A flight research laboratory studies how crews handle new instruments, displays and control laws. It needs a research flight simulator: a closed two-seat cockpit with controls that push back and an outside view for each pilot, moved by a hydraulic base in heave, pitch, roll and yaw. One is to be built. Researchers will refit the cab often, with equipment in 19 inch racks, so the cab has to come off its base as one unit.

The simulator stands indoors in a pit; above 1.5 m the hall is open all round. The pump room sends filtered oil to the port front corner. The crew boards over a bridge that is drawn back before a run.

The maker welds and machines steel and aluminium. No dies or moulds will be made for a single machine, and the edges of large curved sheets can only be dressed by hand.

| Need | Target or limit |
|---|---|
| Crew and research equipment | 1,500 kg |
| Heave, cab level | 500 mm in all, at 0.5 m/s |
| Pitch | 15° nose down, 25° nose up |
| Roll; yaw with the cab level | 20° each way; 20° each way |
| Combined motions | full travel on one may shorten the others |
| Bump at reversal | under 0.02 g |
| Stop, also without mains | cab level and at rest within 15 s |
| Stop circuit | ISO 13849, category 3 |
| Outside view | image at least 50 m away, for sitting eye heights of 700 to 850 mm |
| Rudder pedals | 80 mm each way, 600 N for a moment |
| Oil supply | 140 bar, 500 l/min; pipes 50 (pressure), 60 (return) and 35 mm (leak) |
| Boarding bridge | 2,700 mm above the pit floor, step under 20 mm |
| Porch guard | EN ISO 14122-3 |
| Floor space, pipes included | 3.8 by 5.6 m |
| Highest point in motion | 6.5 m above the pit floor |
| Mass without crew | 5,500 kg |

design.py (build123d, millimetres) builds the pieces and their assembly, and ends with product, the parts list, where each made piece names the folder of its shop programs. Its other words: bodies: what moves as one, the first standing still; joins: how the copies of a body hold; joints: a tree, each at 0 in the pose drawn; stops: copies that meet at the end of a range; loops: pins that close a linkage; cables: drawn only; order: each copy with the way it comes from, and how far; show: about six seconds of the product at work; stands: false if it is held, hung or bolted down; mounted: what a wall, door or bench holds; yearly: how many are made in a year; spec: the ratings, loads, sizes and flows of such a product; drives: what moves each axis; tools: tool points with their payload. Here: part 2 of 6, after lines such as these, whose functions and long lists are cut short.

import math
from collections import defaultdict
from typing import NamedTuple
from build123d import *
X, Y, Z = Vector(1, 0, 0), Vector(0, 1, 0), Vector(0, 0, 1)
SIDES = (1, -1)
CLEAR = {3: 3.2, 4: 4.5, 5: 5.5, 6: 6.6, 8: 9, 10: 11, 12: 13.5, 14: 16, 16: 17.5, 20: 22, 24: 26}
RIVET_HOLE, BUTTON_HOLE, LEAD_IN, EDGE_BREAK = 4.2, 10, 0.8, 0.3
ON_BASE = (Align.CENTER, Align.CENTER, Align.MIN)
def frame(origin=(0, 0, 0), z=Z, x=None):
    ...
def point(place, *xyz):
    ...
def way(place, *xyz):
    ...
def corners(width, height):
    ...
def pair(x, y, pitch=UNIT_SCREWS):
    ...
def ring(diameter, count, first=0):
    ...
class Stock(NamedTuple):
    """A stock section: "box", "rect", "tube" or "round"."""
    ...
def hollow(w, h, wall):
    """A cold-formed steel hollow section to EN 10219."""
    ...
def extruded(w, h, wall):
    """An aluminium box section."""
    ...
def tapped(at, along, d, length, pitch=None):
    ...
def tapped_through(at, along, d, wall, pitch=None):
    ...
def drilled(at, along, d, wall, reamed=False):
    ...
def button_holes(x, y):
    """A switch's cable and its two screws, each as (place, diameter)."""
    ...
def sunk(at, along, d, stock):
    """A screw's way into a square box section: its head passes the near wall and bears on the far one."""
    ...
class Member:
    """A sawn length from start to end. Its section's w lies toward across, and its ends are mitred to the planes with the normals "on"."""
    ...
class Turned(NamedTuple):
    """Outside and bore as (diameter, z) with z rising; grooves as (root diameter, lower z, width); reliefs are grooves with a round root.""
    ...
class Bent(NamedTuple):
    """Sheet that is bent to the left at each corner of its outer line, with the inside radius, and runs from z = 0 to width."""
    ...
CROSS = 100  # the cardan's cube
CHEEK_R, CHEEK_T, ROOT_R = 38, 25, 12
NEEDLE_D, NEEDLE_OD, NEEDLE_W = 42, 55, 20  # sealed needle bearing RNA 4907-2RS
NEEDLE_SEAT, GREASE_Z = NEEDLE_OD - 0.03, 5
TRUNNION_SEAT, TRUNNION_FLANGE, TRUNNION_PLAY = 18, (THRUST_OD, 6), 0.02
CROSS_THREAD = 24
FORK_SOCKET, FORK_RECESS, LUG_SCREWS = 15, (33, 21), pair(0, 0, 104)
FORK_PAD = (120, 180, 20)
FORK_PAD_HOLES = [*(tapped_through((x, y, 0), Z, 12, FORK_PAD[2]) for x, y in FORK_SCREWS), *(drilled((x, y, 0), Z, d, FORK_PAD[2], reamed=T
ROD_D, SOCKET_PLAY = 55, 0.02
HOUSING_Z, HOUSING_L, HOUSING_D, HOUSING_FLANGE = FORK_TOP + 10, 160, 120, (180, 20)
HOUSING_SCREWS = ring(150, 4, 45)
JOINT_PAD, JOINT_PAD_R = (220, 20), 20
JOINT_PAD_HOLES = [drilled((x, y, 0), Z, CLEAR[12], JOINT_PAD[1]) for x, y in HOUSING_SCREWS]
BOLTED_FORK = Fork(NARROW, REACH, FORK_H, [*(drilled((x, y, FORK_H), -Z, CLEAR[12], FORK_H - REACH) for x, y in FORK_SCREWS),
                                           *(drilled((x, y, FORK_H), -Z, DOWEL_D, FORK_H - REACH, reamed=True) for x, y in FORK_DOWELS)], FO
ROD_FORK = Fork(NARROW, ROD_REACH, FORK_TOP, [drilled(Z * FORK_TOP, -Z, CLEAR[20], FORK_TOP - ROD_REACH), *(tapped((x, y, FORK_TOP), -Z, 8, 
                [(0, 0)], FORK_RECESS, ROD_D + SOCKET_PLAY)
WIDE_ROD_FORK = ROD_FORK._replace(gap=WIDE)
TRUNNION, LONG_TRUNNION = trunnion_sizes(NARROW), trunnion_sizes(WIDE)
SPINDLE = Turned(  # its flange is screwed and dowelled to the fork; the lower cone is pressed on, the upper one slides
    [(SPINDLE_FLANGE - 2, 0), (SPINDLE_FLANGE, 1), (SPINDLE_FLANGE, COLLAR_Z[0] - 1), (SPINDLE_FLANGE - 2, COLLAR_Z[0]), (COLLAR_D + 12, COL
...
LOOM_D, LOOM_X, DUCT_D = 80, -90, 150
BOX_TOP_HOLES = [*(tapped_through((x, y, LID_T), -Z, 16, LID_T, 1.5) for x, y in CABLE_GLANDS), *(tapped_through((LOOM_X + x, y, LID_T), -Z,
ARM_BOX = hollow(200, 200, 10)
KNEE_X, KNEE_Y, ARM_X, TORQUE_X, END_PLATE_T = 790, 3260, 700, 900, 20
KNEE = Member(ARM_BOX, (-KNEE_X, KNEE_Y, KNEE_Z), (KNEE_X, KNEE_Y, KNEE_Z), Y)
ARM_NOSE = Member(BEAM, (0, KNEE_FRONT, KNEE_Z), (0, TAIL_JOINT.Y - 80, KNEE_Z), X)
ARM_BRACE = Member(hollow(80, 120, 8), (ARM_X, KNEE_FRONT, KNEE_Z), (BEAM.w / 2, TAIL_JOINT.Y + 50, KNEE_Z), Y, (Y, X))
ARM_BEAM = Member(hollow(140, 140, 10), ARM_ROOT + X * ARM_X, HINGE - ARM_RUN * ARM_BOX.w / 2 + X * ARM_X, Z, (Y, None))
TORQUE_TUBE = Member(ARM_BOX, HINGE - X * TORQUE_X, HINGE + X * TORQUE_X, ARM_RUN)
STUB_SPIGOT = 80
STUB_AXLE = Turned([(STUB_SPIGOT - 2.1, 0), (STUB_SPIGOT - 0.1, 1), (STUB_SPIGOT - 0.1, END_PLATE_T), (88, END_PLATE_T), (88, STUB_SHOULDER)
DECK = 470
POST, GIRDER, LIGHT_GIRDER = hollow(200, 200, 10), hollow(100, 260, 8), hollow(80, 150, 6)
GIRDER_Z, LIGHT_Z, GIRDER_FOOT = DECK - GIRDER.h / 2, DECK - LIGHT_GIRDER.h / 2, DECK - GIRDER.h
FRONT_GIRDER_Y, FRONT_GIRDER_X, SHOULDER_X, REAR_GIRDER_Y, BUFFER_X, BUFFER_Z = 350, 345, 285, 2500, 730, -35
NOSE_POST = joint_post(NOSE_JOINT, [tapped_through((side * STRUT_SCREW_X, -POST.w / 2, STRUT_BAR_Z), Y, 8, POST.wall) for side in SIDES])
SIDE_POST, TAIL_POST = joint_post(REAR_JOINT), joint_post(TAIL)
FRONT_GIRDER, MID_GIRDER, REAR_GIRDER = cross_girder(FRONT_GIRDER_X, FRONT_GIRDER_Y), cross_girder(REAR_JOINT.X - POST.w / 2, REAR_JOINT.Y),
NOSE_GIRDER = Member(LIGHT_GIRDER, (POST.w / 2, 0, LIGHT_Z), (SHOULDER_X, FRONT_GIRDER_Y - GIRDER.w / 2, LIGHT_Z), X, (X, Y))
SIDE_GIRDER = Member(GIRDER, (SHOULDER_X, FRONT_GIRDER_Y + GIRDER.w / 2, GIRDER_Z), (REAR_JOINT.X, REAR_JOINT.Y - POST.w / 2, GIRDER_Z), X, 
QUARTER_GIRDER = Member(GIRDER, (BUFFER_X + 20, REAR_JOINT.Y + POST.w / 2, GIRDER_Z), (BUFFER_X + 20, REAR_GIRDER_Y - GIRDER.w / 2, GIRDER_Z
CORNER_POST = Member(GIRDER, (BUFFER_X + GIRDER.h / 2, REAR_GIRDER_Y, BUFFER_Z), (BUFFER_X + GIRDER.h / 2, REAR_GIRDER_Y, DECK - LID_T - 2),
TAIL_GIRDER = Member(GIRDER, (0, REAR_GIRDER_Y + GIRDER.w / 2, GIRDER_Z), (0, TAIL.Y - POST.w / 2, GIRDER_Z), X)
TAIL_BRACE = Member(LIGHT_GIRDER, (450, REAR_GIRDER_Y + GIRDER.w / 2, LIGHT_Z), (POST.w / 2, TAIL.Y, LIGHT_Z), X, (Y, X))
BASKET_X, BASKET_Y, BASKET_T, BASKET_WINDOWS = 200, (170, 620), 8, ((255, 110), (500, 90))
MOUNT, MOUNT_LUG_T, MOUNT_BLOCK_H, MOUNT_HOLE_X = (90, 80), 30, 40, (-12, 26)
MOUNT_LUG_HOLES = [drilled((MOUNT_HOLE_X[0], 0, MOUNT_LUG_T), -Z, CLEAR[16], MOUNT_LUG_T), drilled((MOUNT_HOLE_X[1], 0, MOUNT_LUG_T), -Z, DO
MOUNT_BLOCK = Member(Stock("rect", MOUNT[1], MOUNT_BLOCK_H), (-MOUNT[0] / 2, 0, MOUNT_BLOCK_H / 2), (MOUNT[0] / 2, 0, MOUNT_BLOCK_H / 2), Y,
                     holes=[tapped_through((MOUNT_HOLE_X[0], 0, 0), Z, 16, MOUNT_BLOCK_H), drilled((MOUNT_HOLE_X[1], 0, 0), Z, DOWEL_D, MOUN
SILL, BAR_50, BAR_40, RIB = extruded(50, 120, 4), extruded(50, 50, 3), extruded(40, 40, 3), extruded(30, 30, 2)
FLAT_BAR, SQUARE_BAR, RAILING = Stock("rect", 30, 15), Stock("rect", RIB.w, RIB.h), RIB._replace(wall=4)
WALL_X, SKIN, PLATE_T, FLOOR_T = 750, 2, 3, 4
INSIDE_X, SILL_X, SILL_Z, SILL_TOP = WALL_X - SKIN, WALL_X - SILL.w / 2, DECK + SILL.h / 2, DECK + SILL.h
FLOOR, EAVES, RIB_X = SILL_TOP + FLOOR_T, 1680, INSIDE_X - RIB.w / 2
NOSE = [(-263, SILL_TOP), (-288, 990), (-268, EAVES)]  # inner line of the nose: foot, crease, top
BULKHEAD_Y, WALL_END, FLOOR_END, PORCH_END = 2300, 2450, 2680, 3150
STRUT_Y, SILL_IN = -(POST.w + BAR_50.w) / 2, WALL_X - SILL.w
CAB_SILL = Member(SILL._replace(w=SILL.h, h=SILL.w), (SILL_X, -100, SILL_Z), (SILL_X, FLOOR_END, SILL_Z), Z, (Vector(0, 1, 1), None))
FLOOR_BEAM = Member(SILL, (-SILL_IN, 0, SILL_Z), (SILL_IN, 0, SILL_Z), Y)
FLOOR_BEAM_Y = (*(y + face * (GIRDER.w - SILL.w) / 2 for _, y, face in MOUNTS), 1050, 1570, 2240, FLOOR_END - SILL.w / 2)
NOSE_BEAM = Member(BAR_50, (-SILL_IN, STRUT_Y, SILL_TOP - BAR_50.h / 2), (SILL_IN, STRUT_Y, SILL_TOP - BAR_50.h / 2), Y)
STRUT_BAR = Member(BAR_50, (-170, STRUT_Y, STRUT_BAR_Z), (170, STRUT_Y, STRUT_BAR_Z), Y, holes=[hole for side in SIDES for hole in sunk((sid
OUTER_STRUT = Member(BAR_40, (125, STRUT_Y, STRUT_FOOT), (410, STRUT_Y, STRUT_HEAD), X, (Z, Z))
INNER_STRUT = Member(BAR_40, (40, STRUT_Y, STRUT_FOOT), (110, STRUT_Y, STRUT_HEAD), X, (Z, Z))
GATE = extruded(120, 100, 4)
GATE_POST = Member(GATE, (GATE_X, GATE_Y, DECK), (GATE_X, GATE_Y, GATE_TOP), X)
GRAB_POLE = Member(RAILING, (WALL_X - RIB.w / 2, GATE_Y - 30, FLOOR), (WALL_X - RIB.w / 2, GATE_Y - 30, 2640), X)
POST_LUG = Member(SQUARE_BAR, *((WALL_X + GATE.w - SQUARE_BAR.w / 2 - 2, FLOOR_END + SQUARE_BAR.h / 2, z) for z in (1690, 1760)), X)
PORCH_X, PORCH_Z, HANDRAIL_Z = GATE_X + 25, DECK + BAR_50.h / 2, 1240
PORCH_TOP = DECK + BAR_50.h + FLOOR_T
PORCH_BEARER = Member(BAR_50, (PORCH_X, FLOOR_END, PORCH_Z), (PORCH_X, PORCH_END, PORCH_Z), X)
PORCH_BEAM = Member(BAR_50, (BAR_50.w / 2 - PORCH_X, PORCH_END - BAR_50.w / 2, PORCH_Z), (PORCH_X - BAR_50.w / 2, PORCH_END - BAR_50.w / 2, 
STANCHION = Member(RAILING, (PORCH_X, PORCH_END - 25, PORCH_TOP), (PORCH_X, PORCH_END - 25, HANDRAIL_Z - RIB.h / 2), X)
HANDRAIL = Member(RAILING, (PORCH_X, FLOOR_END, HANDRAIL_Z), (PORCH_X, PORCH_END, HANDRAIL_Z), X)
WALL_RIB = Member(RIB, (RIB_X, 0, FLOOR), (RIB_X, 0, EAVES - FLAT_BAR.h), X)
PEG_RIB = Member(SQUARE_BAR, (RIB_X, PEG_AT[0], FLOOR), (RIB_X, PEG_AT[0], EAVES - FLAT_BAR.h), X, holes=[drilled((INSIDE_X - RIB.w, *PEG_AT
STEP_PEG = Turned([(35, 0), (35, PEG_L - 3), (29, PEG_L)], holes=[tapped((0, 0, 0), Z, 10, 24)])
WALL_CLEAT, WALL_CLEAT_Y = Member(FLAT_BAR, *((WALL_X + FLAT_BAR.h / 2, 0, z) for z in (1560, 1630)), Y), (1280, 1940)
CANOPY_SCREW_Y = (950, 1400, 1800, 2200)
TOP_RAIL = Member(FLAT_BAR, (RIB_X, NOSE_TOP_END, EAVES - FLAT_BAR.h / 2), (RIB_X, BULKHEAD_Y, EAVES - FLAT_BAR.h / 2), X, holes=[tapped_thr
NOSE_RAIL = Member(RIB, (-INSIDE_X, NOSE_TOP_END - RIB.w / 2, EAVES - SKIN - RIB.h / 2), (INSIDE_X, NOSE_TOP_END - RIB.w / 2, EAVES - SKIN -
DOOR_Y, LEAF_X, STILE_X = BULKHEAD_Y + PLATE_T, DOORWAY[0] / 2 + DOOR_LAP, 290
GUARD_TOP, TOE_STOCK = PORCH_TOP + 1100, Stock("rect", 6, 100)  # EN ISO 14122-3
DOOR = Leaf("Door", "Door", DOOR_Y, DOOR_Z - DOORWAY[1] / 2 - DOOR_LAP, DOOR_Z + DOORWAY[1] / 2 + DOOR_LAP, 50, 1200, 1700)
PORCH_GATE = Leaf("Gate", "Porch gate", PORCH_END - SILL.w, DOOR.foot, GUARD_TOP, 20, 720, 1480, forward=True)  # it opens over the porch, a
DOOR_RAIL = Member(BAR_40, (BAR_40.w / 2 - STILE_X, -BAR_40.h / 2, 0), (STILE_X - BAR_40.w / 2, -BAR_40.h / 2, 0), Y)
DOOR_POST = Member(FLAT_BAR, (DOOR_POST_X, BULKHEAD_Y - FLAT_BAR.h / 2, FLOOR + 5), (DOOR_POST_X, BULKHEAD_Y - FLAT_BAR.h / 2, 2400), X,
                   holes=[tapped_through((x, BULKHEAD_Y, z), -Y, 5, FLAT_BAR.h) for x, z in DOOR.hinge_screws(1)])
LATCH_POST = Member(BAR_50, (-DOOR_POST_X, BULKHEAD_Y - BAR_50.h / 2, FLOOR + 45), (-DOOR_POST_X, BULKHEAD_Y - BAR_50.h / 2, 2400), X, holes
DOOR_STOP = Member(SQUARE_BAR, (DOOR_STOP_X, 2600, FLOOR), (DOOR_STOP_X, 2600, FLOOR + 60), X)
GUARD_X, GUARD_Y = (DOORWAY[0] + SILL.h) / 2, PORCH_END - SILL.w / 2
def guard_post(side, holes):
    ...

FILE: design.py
def guard_bar(stock, z):
    """From the tall post at the porch's side to the gate's post, inside the low handrail."""
    return Member(stock, (PORCH_X, FLOOR_END, z), (GUARD_X + SILL.h / 2, GUARD_Y, z), X, (Y, X))


GATE_HINGE_POST = guard_post(1, [hole for x, z in PORCH_GATE.hinge_screws(1) for hole in sunk((x, PORCH_END, z), -Y, 5, SILL)])
GATE_LATCH_POST = guard_post(-1, [hole for (x, z), _ in PORCH_GATE.keeper_holes[1:] for hole in sunk((x, PORCH_END, z), -Y, 6, SILL)])
GUARD_RAIL, TOE_BOARD = guard_bar(RAILING, 0), guard_bar(TOE_STOCK, PORCH_TOP + TOE_STOCK.h / 2)
GUARD_RAIL_Z = ((PORCH_TOP + TOE_STOCK.h + GUARD_TOP - RAILING.h) / 2, GUARD_TOP - RAILING.h / 2)  # which leaves two gaps of 470

# Canopy
CROWN, CANOPY_R, CANOPY_SEAM = 2700, 700, 1900
SCREEN_LINE, SCREEN_GAP = ((1006, 2245), 1850), 4  # the blind windscreen, and the gap to the display box
CANOPY_LINE = [(WALL_X, EAVES), (WALL_X, CROWN), (-WALL_X, CROWN), (-WALL_X, EAVES)]
CANOPY_CENTRE = (WALL_X - CANOPY_R, CROWN - CANOPY_R)
REAR_CANOPY = Bent(CANOPY_LINE, SKIN, CANOPY_R - SKIN, DOOR_Y - CANOPY_SEAM)
FRONT_CANOPY = Bent(CANOPY_LINE, SKIN, CANOPY_R - SKIN, 1100)
SCREEN_ANGLE = math.degrees(math.atan2(CROWN - SCREEN_LINE[0][1], SCREEN_LINE[1] - SCREEN_LINE[0][0]))
CANOPY_FOOT, CANOPY_RIB_T = Stock("rect", 30, 8), 6
CANOPY_RAIL = Member(CANOPY_FOOT, (RIB_X, 845, EAVES + CANOPY_FOOT.h / 2), (RIB_X, BULKHEAD_Y, EAVES + CANOPY_FOOT.h / 2), X, holes=[drilled((RIB_X, y, EAVES), Z, CLEAR[8], CANOPY_FOOT.h) for y in CANOPY_SCREW_Y])
VENT_ANGLE, VENT_SPAN, VENT_Y, VENT_HOLE = 52, 30, (2020, 2290), 120
CANOPY_BOSS_AT = Vector(WALL_X, 1400, 1940)
CANOPY_BOSS = Member(Stock("round", 35), CANOPY_BOSS_AT, CANOPY_BOSS_AT + X * 20, Y, holes=[tapped_through(CANOPY_BOSS_AT + X * 20, -X, 10, 20)])  # for a lifting eye
GRILLE_R = CANOPY_R + SKIN
GRILLE_LEG = GRILLE_R * math.tan(math.radians(VENT_SPAN / 2)) + 5
GRILLE = Bent([(side * GRILLE_LEG * math.cos(math.radians(VENT_SPAN / 2)), GRILLE_R / math.cos(math.radians(VENT_SPAN / 2)) - abs(side) * GRILLE_LEG * math.sin(math.radians(VENT_SPAN / 2))) for side in (1, 0, -1)], SKIN, CANOPY_R, VENT_Y[1] - VENT_Y[0])
GRILLE_RIVETS = corners(VENT_SPAN - 5, GRILLE.width - 60)  # degrees round the canopy, and mm along it

# Side trusses, which carry the display box
TRUSS_X, TRUSS_PAD, TRUSS_FOOT, TRUSS_HEAD = 880, (170, 170, 20), 600, EAVES - BAR_50.h
TRUSS_PAD_Y, CHORD_TIE_Y, DISPLAY_BOLT_Y = (140, 820), (1200, 1725), (320, 460, 780)


def truss_bar(foot, head, on=(Z, Z)):
    return Member(BAR_40, (TRUSS_X, *foot), (TRUSS_X, *head), Y, on)


CHORD = Member(BAR_50, (TRUSS_X, 85, EAVES - BAR_50.h / 2), (TRUSS_X, 1750, EAVES - BAR_50.h / 2), Z, holes=[hole for y in DISPLAY_BOLT_Y for hole in sunk((TRUSS_X, y, TRUSS_HEAD), Z, 8, BAR_50)])
CHORD_TIE = Member(BAR_40, (WALL_X, 0, EAVES - BAR_50.h / 2), (TRUSS_X - BAR_50.w / 2, 0, EAVES - BAR_50.h / 2), Y)
TRUSS_POST, TRUSS_RAKER = truss_bar((110, TRUSS_FOOT), (110, TRUSS_HEAD)), truss_bar((860, TRUSS_FOOT), (680, TRUSS_HEAD))
TRUSS_DIAGONAL = truss_bar((805, TRUSS_FOOT), (165, TRUSS_HEAD))
COUNTER = Vector(0, 165, TRUSS_FOOT), Vector(0, 625, TRUSS_HEAD)  # the other diagonal, which is cut where the two cross


def counter_end(face):
    normal, run = way(TRUSS_DIAGONAL.place, X), COUNTER[1] - COUNTER[0]
    end = COUNTER[0] + run * (((TRUSS_DIAGONAL.place.position - COUNTER[0]).dot(normal) + face * BAR_40.w / 2) / run.dot(normal))
    return end.Y, end.Z


LOWER_COUNTER = truss_bar((COUNTER[0].Y, TRUSS_FOOT), counter_end(-1), (Z, way(TRUSS_DIAGONAL.place, X)))
UPPER_COUNTER = truss_bar(counter_end(1), (COUNTER[1].Y, TRUSS_HEAD), (way(TRUSS_DIAGONAL.place, X), Z))

# Display box: for each pilot a tube looks down on a beamsplitter, in front of which stands a spherical mirror
PILOT_X, DISPLAY_X, DISPLAY_BASE_T, ROOF_Z, ROOF_T = 490, 1000, 12, 2240, 8
DISPLAY_Z, DISPLAY_IN = EAVES + DISPLAY_BASE_T, DISPLAY_X - PLATE_T
DISPLAY_FOOT_Y, DISPLAY_ROOF_Y, DISPLAY_SEAM_Y = (75, 833), (360, 1000), 437
DISPLAY_FRONT = ((DISPLAY_FOOT_Y[0] + PLATE_T, DISPLAY_Z), (DISPLAY_ROOF_Y[0] + PLATE_T, ROOF_Z - 2))
DISPLAY_REAR = ((DISPLAY_FOOT_Y[1], DISPLAY_Z), (DISPLAY_ROOF_Y[1], ROOF_Z - 1))
DISPLAY_BASE_HOLES = [tapped_through((side * TRUSS_X, y, DISPLAY_BASE_T), -Z, 8, DISPLAY_BASE_T) for side in SIDES for y in DISPLAY_BOLT_Y]
ROOF_SCREW_X, ROOF_RAIL_Y = (-900, -200, 200, 900), (385, 960)
ROOF_RAIL = Member(FLAT_BAR, (-DISPLAY_IN, 0, ROOF_Z - FLAT_BAR.h / 2), (DISPLAY_IN, 0, ROOF_Z - FLAT_BAR.h / 2), Y, holes=[tapped_through((x, 0, ROOF_Z), -Z, 6, FLAT_BAR.h) for x in ROOF_SCREW_X])
SEAM_STRIP = Member(Stock("rect", 20, 3), (DISPLAY_X + 1.5, DISPLAY_SEAM_Y, DISPLAY_Z + 5), (DISPLAY_X + 1.5, DISPLAY_ROOF_Y[0] + 15, ROOF_Z - 10), Y)
SIDE_HANDLE_AT, SIDE_HANDLE_ANGLE, DISPLAY_LUG_AT = (600, 1905), 55, (915, 1990)
DISPLAY_LUG = Member(Stock("rect", 50, 40), (DISPLAY_X, *DISPLAY_LUG_AT), (DISPLAY_X + 60, *DISPLAY_LUG_AT), Y, holes=[drilled((DISPLAY_X + 35, DISPLAY_LUG_AT[0], DISPLAY_LUG_AT[1] + 20), -Z, 16, 40)])
LIFTING_PAD = Member(Stock("rect", 30, 25), (DISPLAY_X - 20, 470, ROOF_Z + ROOF_T + 12.5), (DISPLAY_X - 20, 690, ROOF_Z + ROOF_T + 12.5), X, holes=[tapped_through((DISPLAY_X - 20, 580, ROOF_Z + ROOF_T + 25), -Z, 12, 25)])
TUBE_Y, SIGHT_Z, MIRROR_Y = 692, 1940, 350
MIRROR, MIRROR_R, SPLITTER = (620, 440, 10), 1150, (640, 590, 6)  # the tube's face lies 572 from the mirror, just inside its focus
# Each mirror hangs on three ball studs, which screw 10 in or out. They set its focus, horizon and aim from the pilot's seat, once the box is on the cab
MIRROR_POINTS, MIRROR_HOLE, MIRROR_BEAM_Y, MIRROR_ARM_L, MIRROR_ARM_END = ((275, 90), (-275, 90), (0, -185)), 20, 265, 200, 15
FIXING_D, FIXING_SPIGOT, FIXING_BALL, FIXING_H, FIXING_STUD, FIXING_THREAD, BUSH_T = 36, 16, (14, 10), 15, 90, 10, 2
MIRROR_BEAM = Member(extruded(40, 80, 3), (-DISPLAY_IN, MIRROR_BEAM_Y, SIGHT_Z), (DISPLAY_IN, MIRROR_BEAM_Y, SIGHT_Z), Y)
MIRROR_ARM = Member(FLAT_BAR, Z * -MIRROR_ARM_END, Z * (MIRROR_ARM_L - MIRROR_ARM_END), X, holes=[tapped_through(Y * FLAT_BAR.h / 2, -Y, 10, FLAT_BAR.h)])
# Each beamsplitter lies in two rubber channels, between ledges and end stops, and under screwed strips
SPLITTER_PLANE = frame((0, TUBE_Y, SIGHT_Z), Vector(0, -1, 1), X)
CHANNEL_T, CHANNEL_LIP, CHANNEL_SQUEEZE, SPLITTER_SCREW_X = 2, 12, 0.3, (-285, -95, 95, 285)
LEDGE_STOCK, STRIP_STOCK, LEDGE_AT = Stock("rect", 15, SPLITTER[2] + 2 * CHANNEL_T), Stock("rect", RIB.w, 3), SPLITTER[1] / 2 + CHANNEL_T
SPLITTER_BAR_V, SPLITTER_SCREW_V, LEDGE_TOP = LEDGE_AT + LEDGE_STOCK.w - RIB.w / 2, LEDGE_AT + LEDGE_STOCK.w / 2, SPLITTER[2] + CHANNEL_T


def splitter_edging(stock, half_length, v, underside, holes=()):
    return Member(stock, *((end * half_length, v, underside + stock.h / 2) for end in (-1, 1)), Y, holes=holes)


SPLITTER_BAR = splitter_edging(RIB, DISPLAY_IN, SPLITTER_BAR_V, -CHANNEL_T - RIB.h)
SPLITTER_LEDGE = splitter_edging(LEDGE_STOCK, SPLITTER[0] / 2, SPLITTER_SCREW_V, -CHANNEL_T, [tapped_through((x, SPLITTER_SCREW_V, LEDGE_TOP), -Z, 5, LEDGE_STOCK.h) for x in SPLITTER_SCREW_X])
SPLITTER_STRIP = splitter_edging(STRIP_STOCK, SPLITTER[0] / 2, SPLITTER_BAR_V, LEDGE_TOP, [drilled((x, SPLITTER_SCREW_V, LEDGE_TOP), Z, CLEAR[5], STRIP_STOCK.h) for x in SPLITTER_SCREW_X])
SPLITTER_STOP_X = SPLITTER[0] / 2 + CHANNEL_T + LEDGE_STOCK.w / 2
SPLITTER_STOP = Member(LEDGE_STOCK, *((0, SPLITTER_BAR_V + end * RIB.w / 2, SPLITTER[2] / 2) for end in (-1, 1)), X)
HOOD, HOOD_FLANGE, TUBE_FACE, TUBE_FLANGE_T = (405, 375, 360), (465, 435), (370, 290), 4
HOOD_SCREWS = corners(HOOD_FLANGE[0] - 24, HOOD_FLANGE[1] - 24)
HOOD_HALF = Bent([(-HOOD[0] / 2, 0), (-HOOD[0] / 2, -HOOD[1] / 2), (HOOD[0] / 2, -HOOD[1] / 2), (HOOD[0] / 2, 0)], SKIN, 23, HOOD[2])
HOOD_GRIP_STOCK, HOOD_GRIP_Y, HOOD_GRIP_Z = extruded(35, 70, 2), 125, (220, 330)  # on each hood's inboard side, to lift it by
HOOD_GRIP = Member(HOOD_GRIP_STOCK, *((-(HOOD[0] + HOOD_GRIP_STOCK.w) / 2, HOOD_GRIP_Y, z) for z in HOOD_GRIP_Z), X)
ROOF_HOLES = [tapped_through((side * PILOT_X + x, TUBE_Y + y, ROOF_T), -Z, 5, ROOF_T) for side in SIDES for x, y in HOOD_SCREWS]

# Cockpit
SEAT_Y, SEAT_SLIDE, SEAT_FOOT = 1320, 90, (120, 150, 12)  # from the seat's back to the pedals is 810 to 990
SEAT_LIFT, SEAT_SET = 190, 85  # brings any eye from 685 to 875 over the cushion to the display's axis; it stands set for 790
SEAT_BASE_H, SEAT_POST, SEAT_SHOE = 340, (80, 110), (10, 40, 100)  # the shoe is the post's foot: how far it stands out, its bottom and its top
CREW = {1: "captain's", -1: "co-pilot's"}
SEAT_TRACK, TRACK_PITCH, RACK_AT, RACK = 340, 400, (498, 1985), (430, 520, 1020)
FLOOR_TRACK = Member(FLAT_BAR, (0, -TRACK_PITCH / 2 - 20, FLAT_BAR.h / 2), (0, TRACK_PITCH / 2 + 20, FLAT_BAR.h / 2), X, holes=[tapped_through((0, end * TRACK_PITCH / 2, FLAT_BAR.h), -Z, 8, FLAT_BAR.h) for end in SIDES])
SEAT_RAIL = Member(FLAT_BAR, (0, FLOOR_BEAM_Y[3] - 20, FLOOR + FLAT_BAR.h / 2), (0, FLOOR_BEAM_Y[4] + 20, FLOOR + FLAT_BAR.h / 2), X,
                   holes=[tapped_through((0, SEAT_Y + end * TRACK_PITCH / 2, FLOOR + FLAT_BAR.h), -Z, 8, FLAT_BAR.h) for end in SIDES])
PANEL_Z, PANEL_T, CLUSTER, CLUSTER_Z = (1380, EAVES - FLAT_BAR.h), 6, (300, 210), 1545
CLUSTER_X, CLUSTER_SCREWS = (-PILOT_X, 0, PILOT_X), corners(CLUSTER[0] + 20, CLUSTER[1] - 20)
PANEL_HOLES = [tapped_through((x + u, CLUSTER_Z + v, PANEL_T), -Z, 4, PANEL_T) for x in CLUSTER_X for u, v in CLUSTER_SCREWS]
FOOT_T, RACK_SCREWS = 4, corners(TRACK_PITCH, RACK[1] + 40)
PEDESTAL_END, PEDESTAL_TOP, QUADRANT_Y, QUADRANT_SCREWS, STOP_BUTTON_Y = 1350, 1150, 950, corners(120, 200), 1240
PEDESTAL_BUTTONS = {"Stop button": 45, "Start button": -45}
PEDESTAL = Bent([(130, FLOOR), (130, PEDESTAL_TOP), (-130, PEDESTAL_TOP), (-130, FLOOR)], PLATE_T, 24, 770)
SHAFT_D, SHAFT_AT, COLUMN_TOP, WHEEL_Z = 25, Vector(0, 800, SILL_Z), 1590, 1570
WHEEL_W, WHEEL_SPAN, WHEEL_R, WHEEL_RIM = 300, (-40, 130), 100, 32  # turned right over and pulled right back, it stays 150 above the highest cushion
FLANGE_PITCH, FLANGE_T, SHAFT_PAD_T = 99, 16, 25  # flange bearing UCFL 205
SHAFT_END, SHAFT_BOX, PIN_SPIGOT, PIN_L = SILL_IN - SHAFT_PAD_T, hollow(50, 50, 5), 15, 63
PIN_X = SHAFT_END - 2 - PIN_L
COLUMN_SHAFT = Member(SHAFT_BOX, SHAFT_AT - X * (PIN_X + PIN_SPIGOT), SHAFT_AT + X * (PIN_X + PIN_SPIGOT), Y)
SHAFT_PIN = Turned([(37.5, 0), (39.5, 1), (39.5, PIN_SPIGOT), (66, PIN_SPIGOT), (66, 23), (32, 23), (32, 29), (SHAFT_D, 29), (SHAFT_D, PIN_L - 1), (SHAFT_D - 2, PIN_L)])
SHAFT_PAD = Member(Stock("rect", SHAFT_PAD_T, 80), SHAFT_AT + (SILL_IN - SHAFT_PAD_T / 2, -75, 0), SHAFT_AT + (SILL_IN - SHAFT_PAD_T / 2, 75, 0), X,
                   holes=[tapped_through(SHAFT_AT + (SHAFT_END, end * FLANGE_PITCH / 2, 0), X, 14, SHAFT_PAD_T) for end in SIDES])
COLUMN_STOCK, LOADER_BODY, LOADER_OUTPUT, LOADER_PLATE = hollow(40, 50, 4), (90, 60), (84, 16), 90
LOADER_SCREWS, LOADER_PINS, LOADER_PIN = corners(56, 32), pair(0, 0, 60), (8, 10)  # four M8, a round drive pin and a diamond one, on the case and on the output
COLUMN = Member(COLUMN_STOCK, SHAFT_AT + Z * SHAFT_BOX.h / 2, (0, SHAFT_AT.Y, COLUMN_TOP), X)
LEVER_L, LEVER_T, LEVER_HUB_R, LEVER_PLAY, EYE_R, CLEVIS_PIN, LOADER_Y = 420, 10, 48, 1, 18, 12, 230
LOADER_Z, LOADER_BLOCK, LOADER_BLOCK_H = SHAFT_AT.Z - LEVER_L, (210, 300), 70
LEVER_HOLES = [drilled((0, -LEVER_L, LEVER_T), -Z, CLEVIS_PIN, LEVER_T, reamed=True)]
LOADER_LUG_HOLES = [drilled((0, 0, LEVER_T), -Z, CLEVIS_PIN, LEVER_T, reamed=True)]
# Each pedal stands on a lever, from which a rod pushes one end of the rudder bar. The ball of the foot, 305 from the pivot, moves 90 each way
CONTROL_T, RUDDER_Y, RUDDER_ARM, RUDDER_SWING = 12, 130, 100, 25
PEDAL_PIVOT, PEDAL_PIN, PEDAL_BUSH, PEDAL_LEVER_T, PEDAL_HUB_R, PEDAL_CRANK = Vector(0, 560, FLOOR + 30), 16, 18, 20, 22, 140
ROD_END_BALL, ROD_END_W, ROD_END_EYE, ROD_END_L, ROD_END_OUT = 22, 20, (32, 10), 54, 36  # rod end M12; the last is from its centre to the push rod
PEDAL_X = RUDDER_ARM + (ROD_END_W + PEDAL_LEVER_T) / 2
HEEL, SOLE_LEAN, SOLE_L, HEEL_LIP = Vector(80, 165), 25, 220, 55  # aft of the pivot and above it
SOLE_RUN = Vector(*ring(2, 1, 90 + SOLE_LEAN)[0])
PEDAL = Bent([tuple(p)[:2] for p in (HEEL + SOLE_RUN * SOLE_L, HEEL, HEEL + SOLE_RUN.cross(Z) * HEEL_LIP)], 6, 8, 90)
PEDAL_LEVER_HOLES = [drilled((0, 0, PEDAL_LEVER_T), -Z, PEDAL_BUSH, PEDAL_LEVER_T, reamed=True), tapped_through((0, PEDAL_CRANK, PEDAL_LEVER_T), -Z, 10, PEDAL_LEVER_T)]
PEDAL_BLOCK_X, PEDAL_BLOCK_SCREWS = PEDAL_X - PEDAL_LEVER_T / 2 - 0.1, corners(120, 36)
PEDAL_BLOCK = Member(Stock("rect", 60, 50), (-PEDAL_BLOCK_X, 0, 25), (PEDAL_BLOCK_X, 0, 25), Y,
                     holes=[*(tapped((end * PEDAL_BLOCK_X, 0, PEDAL_PIVOT.Z - FLOOR), X * -end, 12, 22) for end in SIDES), *(tapped((x, y, 0), Z, 8, 20) for x, y in PEDAL_BLOCK_SCREWS)])
ROD_BALLS = (PEDAL_PIVOT + Z * PEDAL_CRANK, Vector(0, RUDDER_Y, FLOOR + LOADER_BODY[1] + LOADER_OUTPUT[1] + CONTROL_T + ROD_END_W / 2))  # on lever and bar
PUSH_ROD_L = (ROD_BALLS[1] - ROD_BALLS[0]).length - 2 * ROD_END_OUT
PUSH_ROD = Member(Stock("round", 20), (0, 0, 0), (0, 0, PUSH_ROD_L), X, holes=[tapped((0, 0, 0), Z, 12, 26), tapped((0, 0, PUSH_ROD_L), -Z, 12, 26)])


def loader_holes(place, wall):
    """For a rotary loader's screws and pins, into the face at this place."""
    down = way(place, -Z)
    return [*(drilled(point(place, x, y, 0), down, CLEAR[8], wall) for x, y in LOADER_SCREWS), *(drilled(point(place, x, y, 0), down, LOADER_PIN[0], wall, reamed=True) for x, y in LOADER_PINS)]


CONTROL_HOLES = loader_holes(Pos(Z=CONTROL_T), CONTROL_T)
RUDDER_BAR_HOLES = [*CONTROL_HOLES, *(tapped_through((end * RUDDER_ARM, 0, CONTROL_T), -Z, 10, CONTROL_T) for end in SIDES)]
BEARER = Stock("rect", 100, 20)


def floor_bearer(y, holes):
    return Member(BEARER, (-SILL_IN, y, SILL_TOP - BEARER.h / 2), (SILL_IN, y, SILL_TOP - BEARER.h / 2), Y, holes=holes)


RUDDER_BEARER = floor_bearer(RUDDER_Y, [hole for side in SIDES for hole in loader_holes(Pos(side * PILOT_X, RUDDER_Y, SILL_TOP), BEARER.h)])
PEDAL_BEARER = floor_bearer(PEDAL_PIVOT.Y, [drilled((side * PILOT_X + x, PEDAL_PIVOT.Y + y, SILL_TOP), -Z, CLEAR[8], BEARER.h) for side in SIDES for x, y in PEDAL_BLOCK_SCREWS])
SENSOR_Y, HOSE_HOLE_Y, LOOM_Y, CAB_EARTH_Y, DUCT_Y = 250, 660, 1200, 1330, 1700
KEY_HOLE = 16  # over the screws of the nose and tail swivels
TERMINAL, TERMINAL_SCREWS = (200, 200, 100), corners(150, 150)
DUCT_SPIGOT = Member(Stock("tube", DUCT_D + 10, wall=4), (0, DUCT_Y, SILL_TOP - 150), (0, DUCT_Y, SILL_TOP), X)

# ---------------------------------------------------------------- features that many pieces share


def peg(diameter, at, along, length, mode=Mode.ADD):
    """A cylinder from a point, added to or cut from the part that is being built."""
    with Locations(frame(at, along)):
        Cylinder(diameter / 2, length, align=ON_BASE, mode=mode)


def block(xs, ys, zs, mode=Mode.ADD):
    with Locations(tuple(sum(span) / 2 for span in (xs, ys, zs))):
        Box(*(abs(b - a) for a, b in (xs, ys, zs)), mode=mode)


def drill(holes):
    for hole in holes:
        peg(hole.core, hole.at, hole.along, hole.depth, Mode.SUBTRACT)
        with Locations(frame(hole.at + hole.along * hole.depth, hole.along)):
            Cone(hole.core / 2, 0, 0.3 * hole.core, align=ON_BASE, mode=Mode.SUBTRACT)
        if hole.thread:
            peg(hole.d, hole.at, hole.along, hole.thread, Mode.SUBTRACT)


def seat_ports(ports):
    """The two cones at the mouth of each oil port."""
    for hole in ports:
        mouth, step = frame(hole.at, hole.along), (PORT_THROAT - hole.core) / 2
        with Locations(mouth):
            Cone(PORT_SEAT_D / 2, PORT_THROAT / 2, PORT_SEAT_L, align=ON_BASE, mode=Mode.SUBTRACT)
        with Locations(mouth * Pos(Z=PORT_SEAT_L)):
            Cone(PORT_THROAT / 2, hole.core / 2, step, align=ON_BASE, mode=Mode.SUBTRACT)


def pierce(diameter, places):
    """Round holes in the sketch that is being drawn."""
    with Locations(*places):
        Circle(diameter / 2, mode=Mode.SUBTRACT)


def stock_section(stock):
    with BuildSketch() as sketch:
        for inset, mode in ((0, Mode.ADD), (stock.wall, Mode.SUBTRACT))[: 2 if stock.wall else 1]:
            if stock.kind in ("tube", "round"):
                Circle(stock.w / 2 - inset, mode=mode)
            elif stock.r > inset:
                RectangleRounded(stock.w - 2 * inset, stock.h - 2 * inset, stock.r - inset, mode=mode)
            else:
                Rectangle(stock.w - 2 * inset, stock.h - 2 * inset, mode=mode)
    return sketch.sketch


def sawn(member):
    spare = [member.stock.w if mitre else 0 for mitre in member.mitres]
    with BuildPart() as bar:
        extrude(Pos(Z=-spare[0]) * stock_section(member.stock), amount=member.length + sum(spare), dir=Z)
        for z, mitre, keep in zip((0, member.length), member.mitres, (Keep.TOP, Keep.BOTTOM)):
            if mitre:
                split(bisect_by=Plane((0, 0, z), z_dir=(-math.tan(math.radians(mitre)), 0, 1)), keep=keep)
        drill(member.holes)
    return bar.part


def turned(sizes):
    bore = sizes.bore or [(0, sizes.outside[0][1]), (0, sizes.outside[-1][1])]
    with BuildPart() as piece:
        with BuildSketch(Plane.XZ):
            Polygon(*((d / 2, z) for d, z in sizes.outside + bore[::-1]), align=None)
            for grooves, toward in ((sizes.grooves, Align.MIN), (sizes.inner_grooves, Align.MAX)):
                for d, z, width in grooves:
                    with Locations((d / 2, z)):
                        Rectangle(d / 2, width, align=(toward, Align.MIN), mode=Mode.SUBTRACT)
            for d, z, width in sizes.reliefs:
                with Locations((d / 2, z)):
                    SlotOverall(d, width, align=(Align.MIN, Align.MIN), mode=Mode.SUBTRACT)
        revolve(axis=Axis.Z)
        drill(sizes.holes)
    return piece.part


def bent_section(sheet):
    outer = [Vector(*p) for p in sheet.line]
    lefts = [Z.cross(b - a).normalized() for a, b in zip(outer, outer[1:])]
    inner = [p + (a + b) * (sheet.thickness / (1 + a.dot(b))) for p, a, b in zip(outer, lefts[:1] + lefts, lefts + lefts[-1:])]
    with BuildSketch() as sketch:
        with BuildLine():
            FilletPolyline(*outer, radius=sheet.radius + sheet.thickness)
            FilletPolyline(*inner, radius=sheet.radius)
            Line(outer[0], inner[0])
            Line(outer[-1], inner[-1])
        make_face()
    return sketch.sketch


def square_edges(sheet):
    """Where the skins of a thin sheet meet its cut faces."""
    edges = []
    for edge in sheet.edges().filter_by(lambda edge: edge.length > 2 * SKIN):
        first, second = (face.normal_at(edge @ 0.5) for face in sheet.faces() if any(edge.is_same(own) for own in face.edges()))
        if abs(first.dot(second)) < 0.5:
            edges.append(edge)
    return edges


def plain_plate(width, length, thickness, corner=0, holes=()):
    with BuildPart() as plate:
        with BuildSketch():
            if corner:
                RectangleRounded(width, length, corner)
            else:
                Rectangle(width, length)
        extrude(amount=thickness)
        drill(holes)
    return plate.part


def section_lid(stock):
    """The plate that closes a hollow section, set in for its weld, with a vent."""
    with BuildPart() as lid:
        with BuildSketch():
            RectangleRounded(stock.w - 2 * LID_INSET, stock.h - 2 * LID_INSET, max(stock.r - LID_INSET, 2))
            Circle(VENT_D / 2, mode=Mode.SUBTRACT)
        extrude(amount=LID_T)
    return lid.part


def arch(inset, foot):
    """The canopy's outline, inset from its outer skin and closed at the height foot."""
    with BuildSketch() as sketch:
        with Locations((0, foot)):
            Rectangle(2 * (WALL_X - inset), CROWN - inset - foot, align=(Align.CENTER, Align.MIN))
        fillet(sketch.vertices().group_by(Axis.Y)[-1], CANOPY_R - inset)
    return sketch.sketch


def lengthwise(x):
    """The plane of a plate that is drawn in y and z; its thickness runs to port."""
    return frame((x, 0, 0), X, Y)


def crosswise(y):
    """The plane of a plate that is drawn in x and z; its thickness runs forward."""
    return frame((0, y, 0), -Y, X)


def sloping(start, end):
    """The plane of a plate that spans the cab from the line at start (y, z) to the line at end."""
    return frame((0, *start), X.cross(Vector(0, *end) - Vector(0, *start)), X)


def on_canopy(angle, z, radius=CANOPY_R, side=1):
    """A place on the canopy's round shoulder, in a canopy piece's own axes, with z pointing out."""
    out = Vector(side * math.cos(math.radians(angle)), math.sin(math.radians(angle)))
    return frame(Vector(side * CANOPY_CENTRE[0], CANOPY_CENTRE[1], z) + out * radius, out, Z)


# ---------------------------------------------------------------- sawn pieces


def make_side_rail():
    return sawn(SIDE_RAIL)


def make_cross_beam():
    return sawn(CROSS_BEAM)


def make_bridge():
    return sawn(BRIDGE)


def make_bridge_strut():
    return sawn(BRIDGE_STRUT)


def make_raker():
    return sawn(RAKER)


def make_trestle_leg():
    return sawn(TRESTLE_LEG)


def make_trestle_beam():
    return sawn(TRESTLE_BEAM)


def make_trestle_tie():
    return sawn(TRESTLE_TIE)


def make_trestle_brace():
    return sawn(TRESTLE_BRACE)


def make_pipe_rest():
    return sawn(PIPE_REST)


def make_cooler_post():
    return sawn(COOLER_POST)


def make_accumulator_post():
    return sawn(ACCUMULATOR_POST)


def make_knee():
    return sawn(KNEE)


def make_arm_nose():
    return sawn(ARM_NOSE)


def make_arm_brace():
    return sawn(ARM_BRACE)


def make_arm_beam():
    return sawn(ARM_BEAM)


def make_torque_tube():
    return sawn(TORQUE_TUBE)


def make_nose_post():
    return sawn(NOSE_POST)


def make_side_post():
    return sawn(SIDE_POST)


def make_tail_post():
    return sawn(TAIL_POST)

def make_front_girder():
    return sawn(FRONT_GIRDER)


def make_mid_girder():
    return sawn(MID_GIRDER)


def make_rear_girder():
    return sawn(REAR_GIRDER)


def make_nose_girder():
    return sawn(NOSE_GIRDER)


def make_side_girder():
    return sawn(SIDE_GIRDER)


def make_quarter_girder():
    return sawn(QUARTER_GIRDER)


def make_corner_post():
    return sawn(CORNER_POST)


def make_tail_girder():
    return sawn(TAIL_GIRDER)


def make_tail_brace():
    return sawn(TAIL_BRACE)


def make_cab_sill():
    return sawn(CAB_SILL)


def make_floor_beam():
    return sawn(FLOOR_BEAM)


def make_nose_beam():
    return sawn(NOSE_BEAM)


def make_strut_bar():
    return sawn(STRUT_BAR)


def make_outer_strut():
    return sawn(OUTER_STRUT)


def make_inner_strut():
    return sawn(INNER_STRUT)


def make_mount_block():
    return sawn(MOUNT_BLOCK)


def make_gate_post():
    return sawn(GATE_POST)


def make_grab_pole():
    return sawn(GRAB_POLE)


def make_post_lug():
    return sawn(POST_LUG)


def make_porch_bearer():
    return sawn(PORCH_BEARER)


def make_porch_beam():
    return sawn(PORCH_BEAM)


def make_stanchion():
    return sawn(STANCHION)


def make_handrail():
    return sawn(HANDRAIL)


def make_wall_rib():
    return sawn(WALL_RIB)


def make_peg_rib():
    return sawn(PEG_RIB)


def make_wall_cleat():
    return sawn(WALL_CLEAT)


def make_top_rail():
    return sawn(TOP_RAIL)


def make_nose_rail():
    return sawn(NOSE_RAIL)


def make_door_post():
    return sawn(DOOR_POST)


def make_latch_post():
    return sawn(LATCH_POST)


def make_door_hinge_stile():
    return sawn(DOOR.hinge_stile)


def make_door_latch_stile():
    return sawn(DOOR.latch_stile)


def make_door_rail():
    return sawn(DOOR_RAIL)


def make_gate_hinge_stile():
    return sawn(PORCH_GATE.hinge_stile)


def make_gate_latch_stile():
    return sawn(PORCH_GATE.latch_stile)


def make_gate_hinge_post():
    return sawn(GATE_HINGE_POST)


def make_gate_latch_post():
    return sawn(GATE_LATCH_POST)


def make_guard_rail():
    return sawn(GUARD_RAIL)


def make_toe_board():
    return sawn(TOE_BOARD)


def make_door_stop():
    return sawn(DOOR_STOP)


def make_duct_spigot():
    return sawn(DUCT_SPIGOT)


def make_canopy_rail():
    return sawn(CANOPY_RAIL)


def make_canopy_boss():
    return sawn(CANOPY_BOSS)


def make_chord():
    return sawn(CHORD)


def make_chord_tie():
    return sawn(CHORD_TIE)


def make_truss_post():
    return sawn(TRUSS_POST)


def make_truss_raker():
    return sawn(TRUSS_RAKER)


def make_truss_diagonal():
    return sawn(TRUSS_DIAGONAL)


def make_lower_counter():
    return sawn(LOWER_COUNTER)


def make_upper_counter():
    return sawn(UPPER_COUNTER)


def make_roof_rail():
    return sawn(ROOF_RAIL)


def make_seam_strip():
    return sawn(SEAM_STRIP)


def make_display_lug():
    return sawn(DISPLAY_LUG)


def make_lifting_pad():
    return sawn(LIFTING_PAD)


def make_mirror_beam():
    return sawn(MIRROR_BEAM)


def make_mirror_arm():
    return sawn(MIRROR_ARM)


def make_splitter_bar():
    return sawn(SPLITTER_BAR)


def make_splitter_stop():
    return sawn(SPLITTER_STOP)


def make_splitter_ledge():
    return sawn(SPLITTER_LEDGE)


def make_splitter_strip():
    return sawn(SPLITTER_STRIP)


def make_hood_grip():
    return sawn(HOOD_GRIP)


def make_floor_track():
    return sawn(FLOOR_TRACK)


def make_seat_rail():
    return sawn(SEAT_RAIL)


def make_rudder_bearer():
    return sawn(RUDDER_BEARER)


def make_pedal_bearer():
    return sawn(PEDAL_BEARER)


def make_pedal_block():
    return sawn(PEDAL_BLOCK)


def make_push_rod():
    return sawn(PUSH_ROD)


def make_column_shaft():
    return sawn(COLUMN_SHAFT)


def make_shaft_pad():
    return sawn(SHAFT_PAD)


def make_column():
    return sawn(COLUMN)


def make_front_jacket():
    return sawn(FRONT.jacket)


def liner(leg):
    with BuildPart() as tube:
        add(sawn(leg.liner))
        add(make_ring(LINER_FOOT, LINER_D + 2, LINER_FOOT_L), mode=Mode.SUBTRACT)
        add(turned(Turned([(LINER_D, 0), (LINER_D, LINER_TIP[1])], [(LINER_TIP[0], 0), (LINER_FOOT, LINER_TIP[1])])), mode=Mode.SUBTRACT)
        with Locations(frame(Z * leg.liner.length, -Z)):
            Cone(LINER_MOUTH[0] / 2, BORE / 2, LINER_MOUTH[1], align=ON_BASE, mode=Mode.SUBTRACT)
    return tube.part


def piston_rod(leg):
    top = leg.rod.length
    return turned(Turned([(ROD_D, 0), (ROD_D, top - ROD_TIP[1]), (ROD_TIP[0], top)], holes=leg.rod.holes))


def make_front_liner():
    return liner(FRONT)


def make_front_rod():
    return piston_rod(FRONT)


def make_rear_jacket():
    return sawn(REAR.jacket)


def make_rear_liner():
    return liner(REAR)


def make_rear_rod():
    return piston_rod(REAR)


def make_guide_rod():
    return sawn(GUIDE_ROD)


# ---------------------------------------------------------------- turned pieces


def make_trunnion():
    return turned(TRUNNION)


def make_long_trunnion():
    return turned(LONG_TRUNNION)


def make_spindle():
    return turned(SPINDLE)


def make_swivel_housing():
    return turned(HOUSING)


def make_spindle_cap():
    return turned(SPINDLE_CAP)


def make_piston():
    return turned(PISTON)


def make_rod_sleeve():
    return turned(SLEEVE)


def make_stop_tube():
    return turned(STOP_TUBE)


def make_gland():
    with BuildPart() as gland:
        add(turned(GLAND))
        peg(DRAIN_SPOT, (-DRAIN_FACE, 0, DRAIN_Z), -X, GLAND_D / 2 - DRAIN_FACE, Mode.SUBTRACT)
    return gland.part


def make_front_head_ring():
    return turned(FRONT.head_ring)


def make_rear_head_ring():
    return turned(REAR.head_ring)


def make_stub_axle():
    return turned(STUB_AXLE)


def make_shaft_pin():
    return turned(SHAFT_PIN)


def make_step_peg():
    return turned(STEP_PEG)


# ---------------------------------------------------------------- milled pieces


def lead_in(diameter, at, along, size=LEAD_IN):
    with Locations(frame(at, along)):
        Cone(diameter / 2 + size, diameter / 2, size, align=ON_BASE, mode=Mode.SUBTRACT)


CROSS_HOLES = [tapped(face * (CROSS / 2 - TRUNNION_SEAT), -face, 16, CROSS_THREAD)._replace(depth=CROSS / 2 - TRUNNION_SEAT) for face in (X, -X, Y, -Y)]


def make_cross():
    with BuildPart() as cross:
        Box(CROSS, CROSS, CROSS)
        for face in (X, -X, Y, -Y):
            peg(NEEDLE_D, face * CROSS / 2, -face, TRUNNION_SEAT, Mode.SUBTRACT)
            lead_in(NEEDLE_D, face * CROSS / 2, -face)
        drill(CROSS_HOLES)
    return cross.part


def milled_fork(sizes):
    with BuildPart() as fork:
        with BuildSketch(Plane.XZ):
            Circle(CHEEK_R)
            Rectangle(2 * CHEEK_R, sizes.back, align=(Align.CENTER, Align.MIN))
            Circle(NEEDLE_SEAT / 2, mode=Mode.SUBTRACT)
        extrude(amount=sizes.outside, both=True)
        with BuildSketch(Plane.YZ):
            RectangleRounded(2 * sizes.gap, 2 * sizes.reach, ROOT_R)
        extrude(amount=CHEEK_R, both=True, mode=Mode.SUBTRACT)
        for side in SIDES:
            lead_in(NEEDLE_SEAT, Y * (side * sizes.outside), Y * -side)
        for x, y in sizes.screws:
            peg(sizes.sink[0], (x, y, sizes.reach), Z, sizes.sink[1], Mode.SUBTRACT)
        if sizes.socket:
            peg(sizes.socket, Z * sizes.back, -Z, FORK_SOCKET, Mode.SUBTRACT)
            lead_in(sizes.socket, Z * sizes.back, -Z)
        drill(sizes.holes + sizes.grease_ways)
    return fork.part


def make_bolted_fork():
    return milled_fork(BOLTED_FORK)


def make_rod_fork():
    return milled_fork(ROD_FORK)


def make_wide_rod_fork():
    return milled_fork(WIDE_ROD_FORK)


def make_cylinder_cap():
    top = Z * (CAP_H + CAP_BOSS[1])
    (outside, width, depth), (root, height, wide) = FLANGE_ORING, LINER_ORING
    with BuildPart() as cap:
        Box(CAP_W, CAP_W, CAP_H, align=ON_BASE)
        peg(CAP_BOSS[0] - BOSS_PLAY, Z * CAP_H, Z, CAP_BOSS[1])
        chamfer(cap.edges().sort_by(Axis.Z)[-1], LEAD_IN)
        add(Pos(Z=CAP_H - depth) * make_ring(outside - 2 * width, outside, depth), mode=Mode.SUBTRACT)
        peg(FOOT_SEAT, top, -Z, CAP_BOSS[1] + CAP_SEAT, Mode.SUBTRACT)
        lead_in(FOOT_SEAT, top, -Z, CAP_LEAD_IN)
        peg(root, Z * (CAP_H - CAP_SEAT + height), Z, wide, Mode.SUBTRACT)
        peg(CUSHION_D, Z * CAP_H, -Z, CAP_H - CUSHION_FLOOR, Mode.SUBTRACT)
        drill(CAP_HOLES)
        seat_ports(CAP_PORTS)
    return cap.part


def foot_flange(leg):
    neck = Pos(Z=FOOT_FLANGE_T) * turned(leg.neck)
    with BuildPart() as flange:
        Box(CAP_W, CAP_W, FOOT_FLANGE_T, align=ON_BASE)
        add(neck)
        peg(leg.neck.bore[0][0], Z * BOSS_ROOM, Z, FOOT_FLANGE_T - BOSS_ROOM, Mode.SUBTRACT)
        peg(CAP_BOSS[0], (0, 0, 0), Z, BOSS_ROOM, Mode.SUBTRACT)
        drill(FOOT_FLANGE_HOLES)
    return flange.part


def make_front_foot_flange():
    return foot_flange(FRONT)


def make_rear_foot_flange():
    return foot_flange(REAR)


def guide_outline():
    with BuildSketch() as sketch:
        Circle(GUIDE_EYE)
        Rectangle(2 * GUIDE_EYE, GUIDE_Y / 2, align=(Align.CENTER, Align.MAX))
        pierce(REAR.head_ring.outside[-2][0], [(0, -GUIDE_Y)])
    return sketch.sketch


def make_guide_bracket():
    with BuildPart() as bracket:
        extrude(guide_outline(), amount=GUIDE_BUSH[1])
        peg(GUIDE_BUSH[0], (0, 0, 0), Z, GUIDE_BUSH[1], Mode.SUBTRACT)
        lead_in(GUIDE_BUSH[0], Z * GUIDE_BUSH[1], -Z)
    return bracket.part


def make_manifold():
    with BuildPart() as manifold:
        Box(*MANIFOLD, align=ON_BASE)
        drill(GALLERY_HOLES + MANIFOLD_HOLES)
        seat_ports(MANIFOLD_PORTS)
    return manifold.part


def make_joint_pad():
    with BuildPart() as pad:
        with BuildSketch():
            RectangleRounded(JOINT_PAD[0], JOINT_PAD[0], JOINT_PAD_R)
            Circle(HOUSING_D / 2, mode=Mode.SUBTRACT)
        extrude(amount=JOINT_PAD[1])
        lead_in(HOUSING_D, (0, 0, 0), Z)
        drill(JOINT_PAD_HOLES)
    return pad.part


# ---------------------------------------------------------------- steel plates


def make_sole_plate():
    with BuildPart() as plate:
        with BuildSketch():
            RectangleRounded(*SOLE[:2], 10)
            pierce(CLEAR[24], [(side * ANCHOR_PITCH / 2, 0) for side in SIDES])
        extrude(amount=SOLE[2])
    return plate.part


def make_beam_lid():
    return section_lid(BEAM)


def make_knee_lid():
    return section_lid(ARM_BOX)


def make_girder_lid():
    return section_lid(GIRDER)


def make_gate_lid():
    return section_lid(GATE)


def make_guard_lid():
    return section_lid(SILL)


def make_fork_pad():
    return plain_plate(*FORK_PAD, corner=10, holes=FORK_PAD_HOLES)


def make_head_plate():
    with BuildPart() as plate:
        with BuildSketch():
            RectangleRounded(*HEAD_PLATE[:2], HEAD_PLATE_R)
        extrude(amount=HEAD_PLATE[2])
        chamfer(plate.edges().filter_by(Plane.XY), HEAD_PLATE_EDGE)
        drill(HEAD_PLATE_HOLES)
    return plate.part


def make_manifold_pad():
    with BuildPart() as pad:
        with BuildSketch():
            RectangleRounded(*MANIFOLD_PAD[:2], 10)
            with Locations((COLLECTOR_X + COLLECTOR[0] / 2, LEAK.y - COLLECTOR[1] / 2 - 10)):
                RectangleRounded(160, 140, 10, align=(Align.MAX, Align.MIN))
        extrude(amount=MANIFOLD_PAD[2])
        drill(MANIFOLD_PAD_HOLES)
    return pad.part


def make_cooler_shelf():
    with BuildPart() as shelf:
        with BuildSketch():
            RectangleRounded(*COOLER_SHELF[:2], 10)
            pierce(CLEAR[12], corners(*COOLER_SCREWS))
        extrude(amount=COOLER_SHELF[2])
    return shelf.part


def make_axle_plate():
    with BuildPart() as plate:
        with BuildSketch():
            RectangleRounded(ARM_BOX.w + 12, ARM_BOX.h + 12, ARM_BOX.r + 6)
            Circle(STUB_SPIGOT / 2, mode=Mode.SUBTRACT)
        extrude(amount=END_PLATE_T)
    return plate.part


def band(leg):
    with BuildPart() as plate:
        with BuildSketch():
            Circle(leg.jacket_d / 2 + 7)
            with Locations((leg.offset, 0)):
                Circle(leg.band_tip - leg.offset)
            Rectangle(leg.offset, leg.transducer, align=(Align.MIN, Align.CENTER))
            pierce(leg.jacket_d + 0.3, [(0, 0)])
            pierce(leg.transducer + 0.3, [(leg.offset, 0)])
        extrude(amount=BAND_T)
        drill(leg.band_holes)
    return plate.part


def make_front_band():
    return band(FRONT)


def make_rear_band():
    return band(REAR)


def rod_lug(leg, guided):
    """The plate under a rod's fork, which carries the feeler, and on a rear leg the guide rod too."""
    with BuildPart() as lug:
        with BuildSketch():
            RectangleRounded(2 * CHEEK_R, 2 * ROD_FORK.outside - 20, 10)
            SlotCenterPoint((leg.offset / 2, 0), (leg.offset, 0), LUG_W)
            if guided:
                SlotCenterPoint((0, GUIDE_Y / 2), (0, GUIDE_Y), 2 * GUIDE_EYE)
            Circle(ROD_D / 2 + 0.5, mode=Mode.SUBTRACT)
        extrude(amount=LUG_T)
        drill(leg.lug_holes + [GUIDE_HOLE] * guided)
    return lug.part


def make_feeler_lug():
    return rod_lug(FRONT, guided=False)


def make_guide_lug():
    return rod_lug(REAR, guided=True)

def make_mount_lug():
    return plain_plate(*MOUNT, MOUNT_LUG_T, holes=MOUNT_LUG_HOLES)


def make_basket_side():
    (front, rear), step = BASKET_Y, FRONT_GIRDER_Y - GIRDER.w / 2
    with BuildPart() as side:
        with BuildSketch():
            Polygon((front, BASKET_T), (rear, BASKET_T), (rear, GIRDER_FOOT), (step, GIRDER_FOOT), (step, DECK - LIGHT_GIRDER.h), (front, DECK - LIGHT_GIRDER.h), align=None)
            for y, width in BASKET_WINDOWS:
                with Locations((y, GIRDER_FOOT / 2 + 5)):
                    RectangleRounded(width, GIRDER_FOOT - 60, 12, mode=Mode.SUBTRACT)
        extrude(amount=BASKET_T)
    return side.part


def make_basket_floor():
    return plain_plate(2 * BASKET_X + 16, BASKET_Y[1] - BASKET_Y[0], BASKET_T, corner=4)


def make_loader_lug():
    with BuildPart() as lug:
        with BuildSketch():
            Circle(EYE_R)
            Polygon((EYE_R, 0), (-EYE_R, 0), (-40, BASKET_T - LOADER_Z), (40, BASKET_T - LOADER_Z), align=None)
        extrude(amount=LEVER_T)
        drill(LOADER_LUG_HOLES)
    return lug.part


def make_column_lever():
    with BuildPart() as lever:
        with BuildSketch():
            Circle(LEVER_HUB_R)
            with Locations((0, -LEVER_L)):
                Circle(EYE_R)
            Polygon((LEVER_HUB_R, 0), (-LEVER_HUB_R, 0), (-EYE_R, -LEVER_L), (EYE_R, -LEVER_L), align=None)
            with Locations((0, -LEVER_PLAY / 2)):  # it hangs on the shaft's top face to be welded
                RectangleRounded(SHAFT_BOX.w + LEVER_PLAY, SHAFT_BOX.h + LEVER_PLAY, SHAFT_BOX.r, mode=Mode.SUBTRACT)
        extrude(amount=LEVER_T)
        drill(LEVER_HOLES)
    return lever.part


def make_box_tray():
    with BuildPart() as tray:
        extrude(bent_section(BOX_TRAY), amount=BOX_H, dir=Z)
        drill(BOX_TRAY_HOLES)
        for x, z in (EARTH_AT, *pair(*SUPPLY_AT), *pair(*RELAY_AT), *pair(*BREAKER_AT)):
            peg(CLEAR[6], (x, BOX_D / 2, z), -Y, BOX_T, Mode.SUBTRACT)
        for (y, z), d in button_holes(0, BOX_BUTTON_Z):
            peg(d, (-BOX_W / 2, y, z), X, BOX_T, Mode.SUBTRACT)
    return tray.part


def make_box_bottom():
    return plain_plate(BOX_W + 6, BOX_D, LID_T, corner=4)


def make_box_top():
    with BuildPart() as top:
        with BuildSketch():
            RectangleRounded(BOX_W + 6, BOX_D, 4)
            pierce(LOOM_D + 2, [(LOOM_X, 0)])
        extrude(amount=LID_T)
        drill(BOX_TOP_HOLES)
    return top.part


def make_box_cover():
    with BuildPart() as cover:
        with BuildSketch():
            with Locations((0, BOX_H / 2)):
                RectangleRounded(BOX_W - 12, BOX_H, 5)
            pierce(CLEAR[3] + 0.4, BOX_SCREWS)
            pierce(10, [(x + u - 1, z + v) for x, z in BOARD_AT for u, v in TRIMMERS])  # for a driver
            with Locations((0, 50)), GridLocations(0, 12, 1, 5):
                SlotOverall(140, 4, mode=Mode.SUBTRACT)
        extrude(amount=SKIN)
    return cover.part


def pipe(main):
    with BuildPart() as piece:
        with BuildLine() as path:
            FilletPolyline(*main.run, radius=PIPE_BEND)
        with BuildSketch(Plane(main.run[0], z_dir=X)):
            Circle(main.d / 2)
            Circle(main.d / 2 - main.wall, mode=Mode.SUBTRACT)
        sweep(path=path.line)
    return piece.part


def make_pressure_pipe():
    return pipe(PRESSURE)


def make_return_pipe():
    return pipe(RETURN)


def make_leak_pipe():
    return pipe(LEAK)


def make_servo_board():
    with BuildPart() as board:
        with BuildSketch():
            Rectangle(*BOARD[:2])
            pierce(CLEAR[3], BOARD_HOLES)
        extrude(amount=BOARD[2])
    return board.part


# ---------------------------------------------------------------- the cab's sheets


def make_cab_floor():
    with BuildPart() as floor:
        with BuildSketch():
            with Locations((0, NOSE[0][0])):
                Rectangle(2 * INSIDE_X, FLOOR_END - NOSE[0][0], align=(Align.CENTER, Align.MIN))
            with Locations(*((side * PILOT_X, SHAFT_AT.Y) for side in SIDES)):
                RectangleRounded(COLUMN_STOCK.w + 10, COLUMN_STOCK.h + 40, 5, mode=Mode.SUBTRACT)
                with Locations((0, (COLUMN_STOCK.h + CONTROL_T) / 2)):  # lets the loader plate through
                    RectangleRounded(LOADER_PLATE + 6, CONTROL_T + 6, 3, mode=Mode.SUBTRACT)
            pierce(CLEAR[8], [(side * PILOT_X + x, RUDDER_Y + y) for side in SIDES for x, y in LOADER_SCREWS + LOADER_PINS])
            pierce(CLEAR[8], [(side * PILOT_X + x, PEDAL_PIVOT.Y + y) for side in SIDES for x, y in PEDAL_BLOCK_SCREWS])
            pierce(CLEAR[6], pair(0, SENSOR_Y) + [(0, CAB_EARTH_Y)] + [(x, LOOM_Y + y) for x, y in TERMINAL_SCREWS])
            pierce(KEY_HOLE, HOUSING_SCREWS)
            pierce(LOOM_D + 4, [(0, LOOM_Y)])
            pierce(64, [(0, HOSE_HOLE_Y)])
            with Locations((0, DUCT_Y)), GridLocations(0, 16, 1, 7):
                SlotOverall(110, 9, mode=Mode.SUBTRACT)
        extrude(amount=FLOOR_T)
    return floor.part
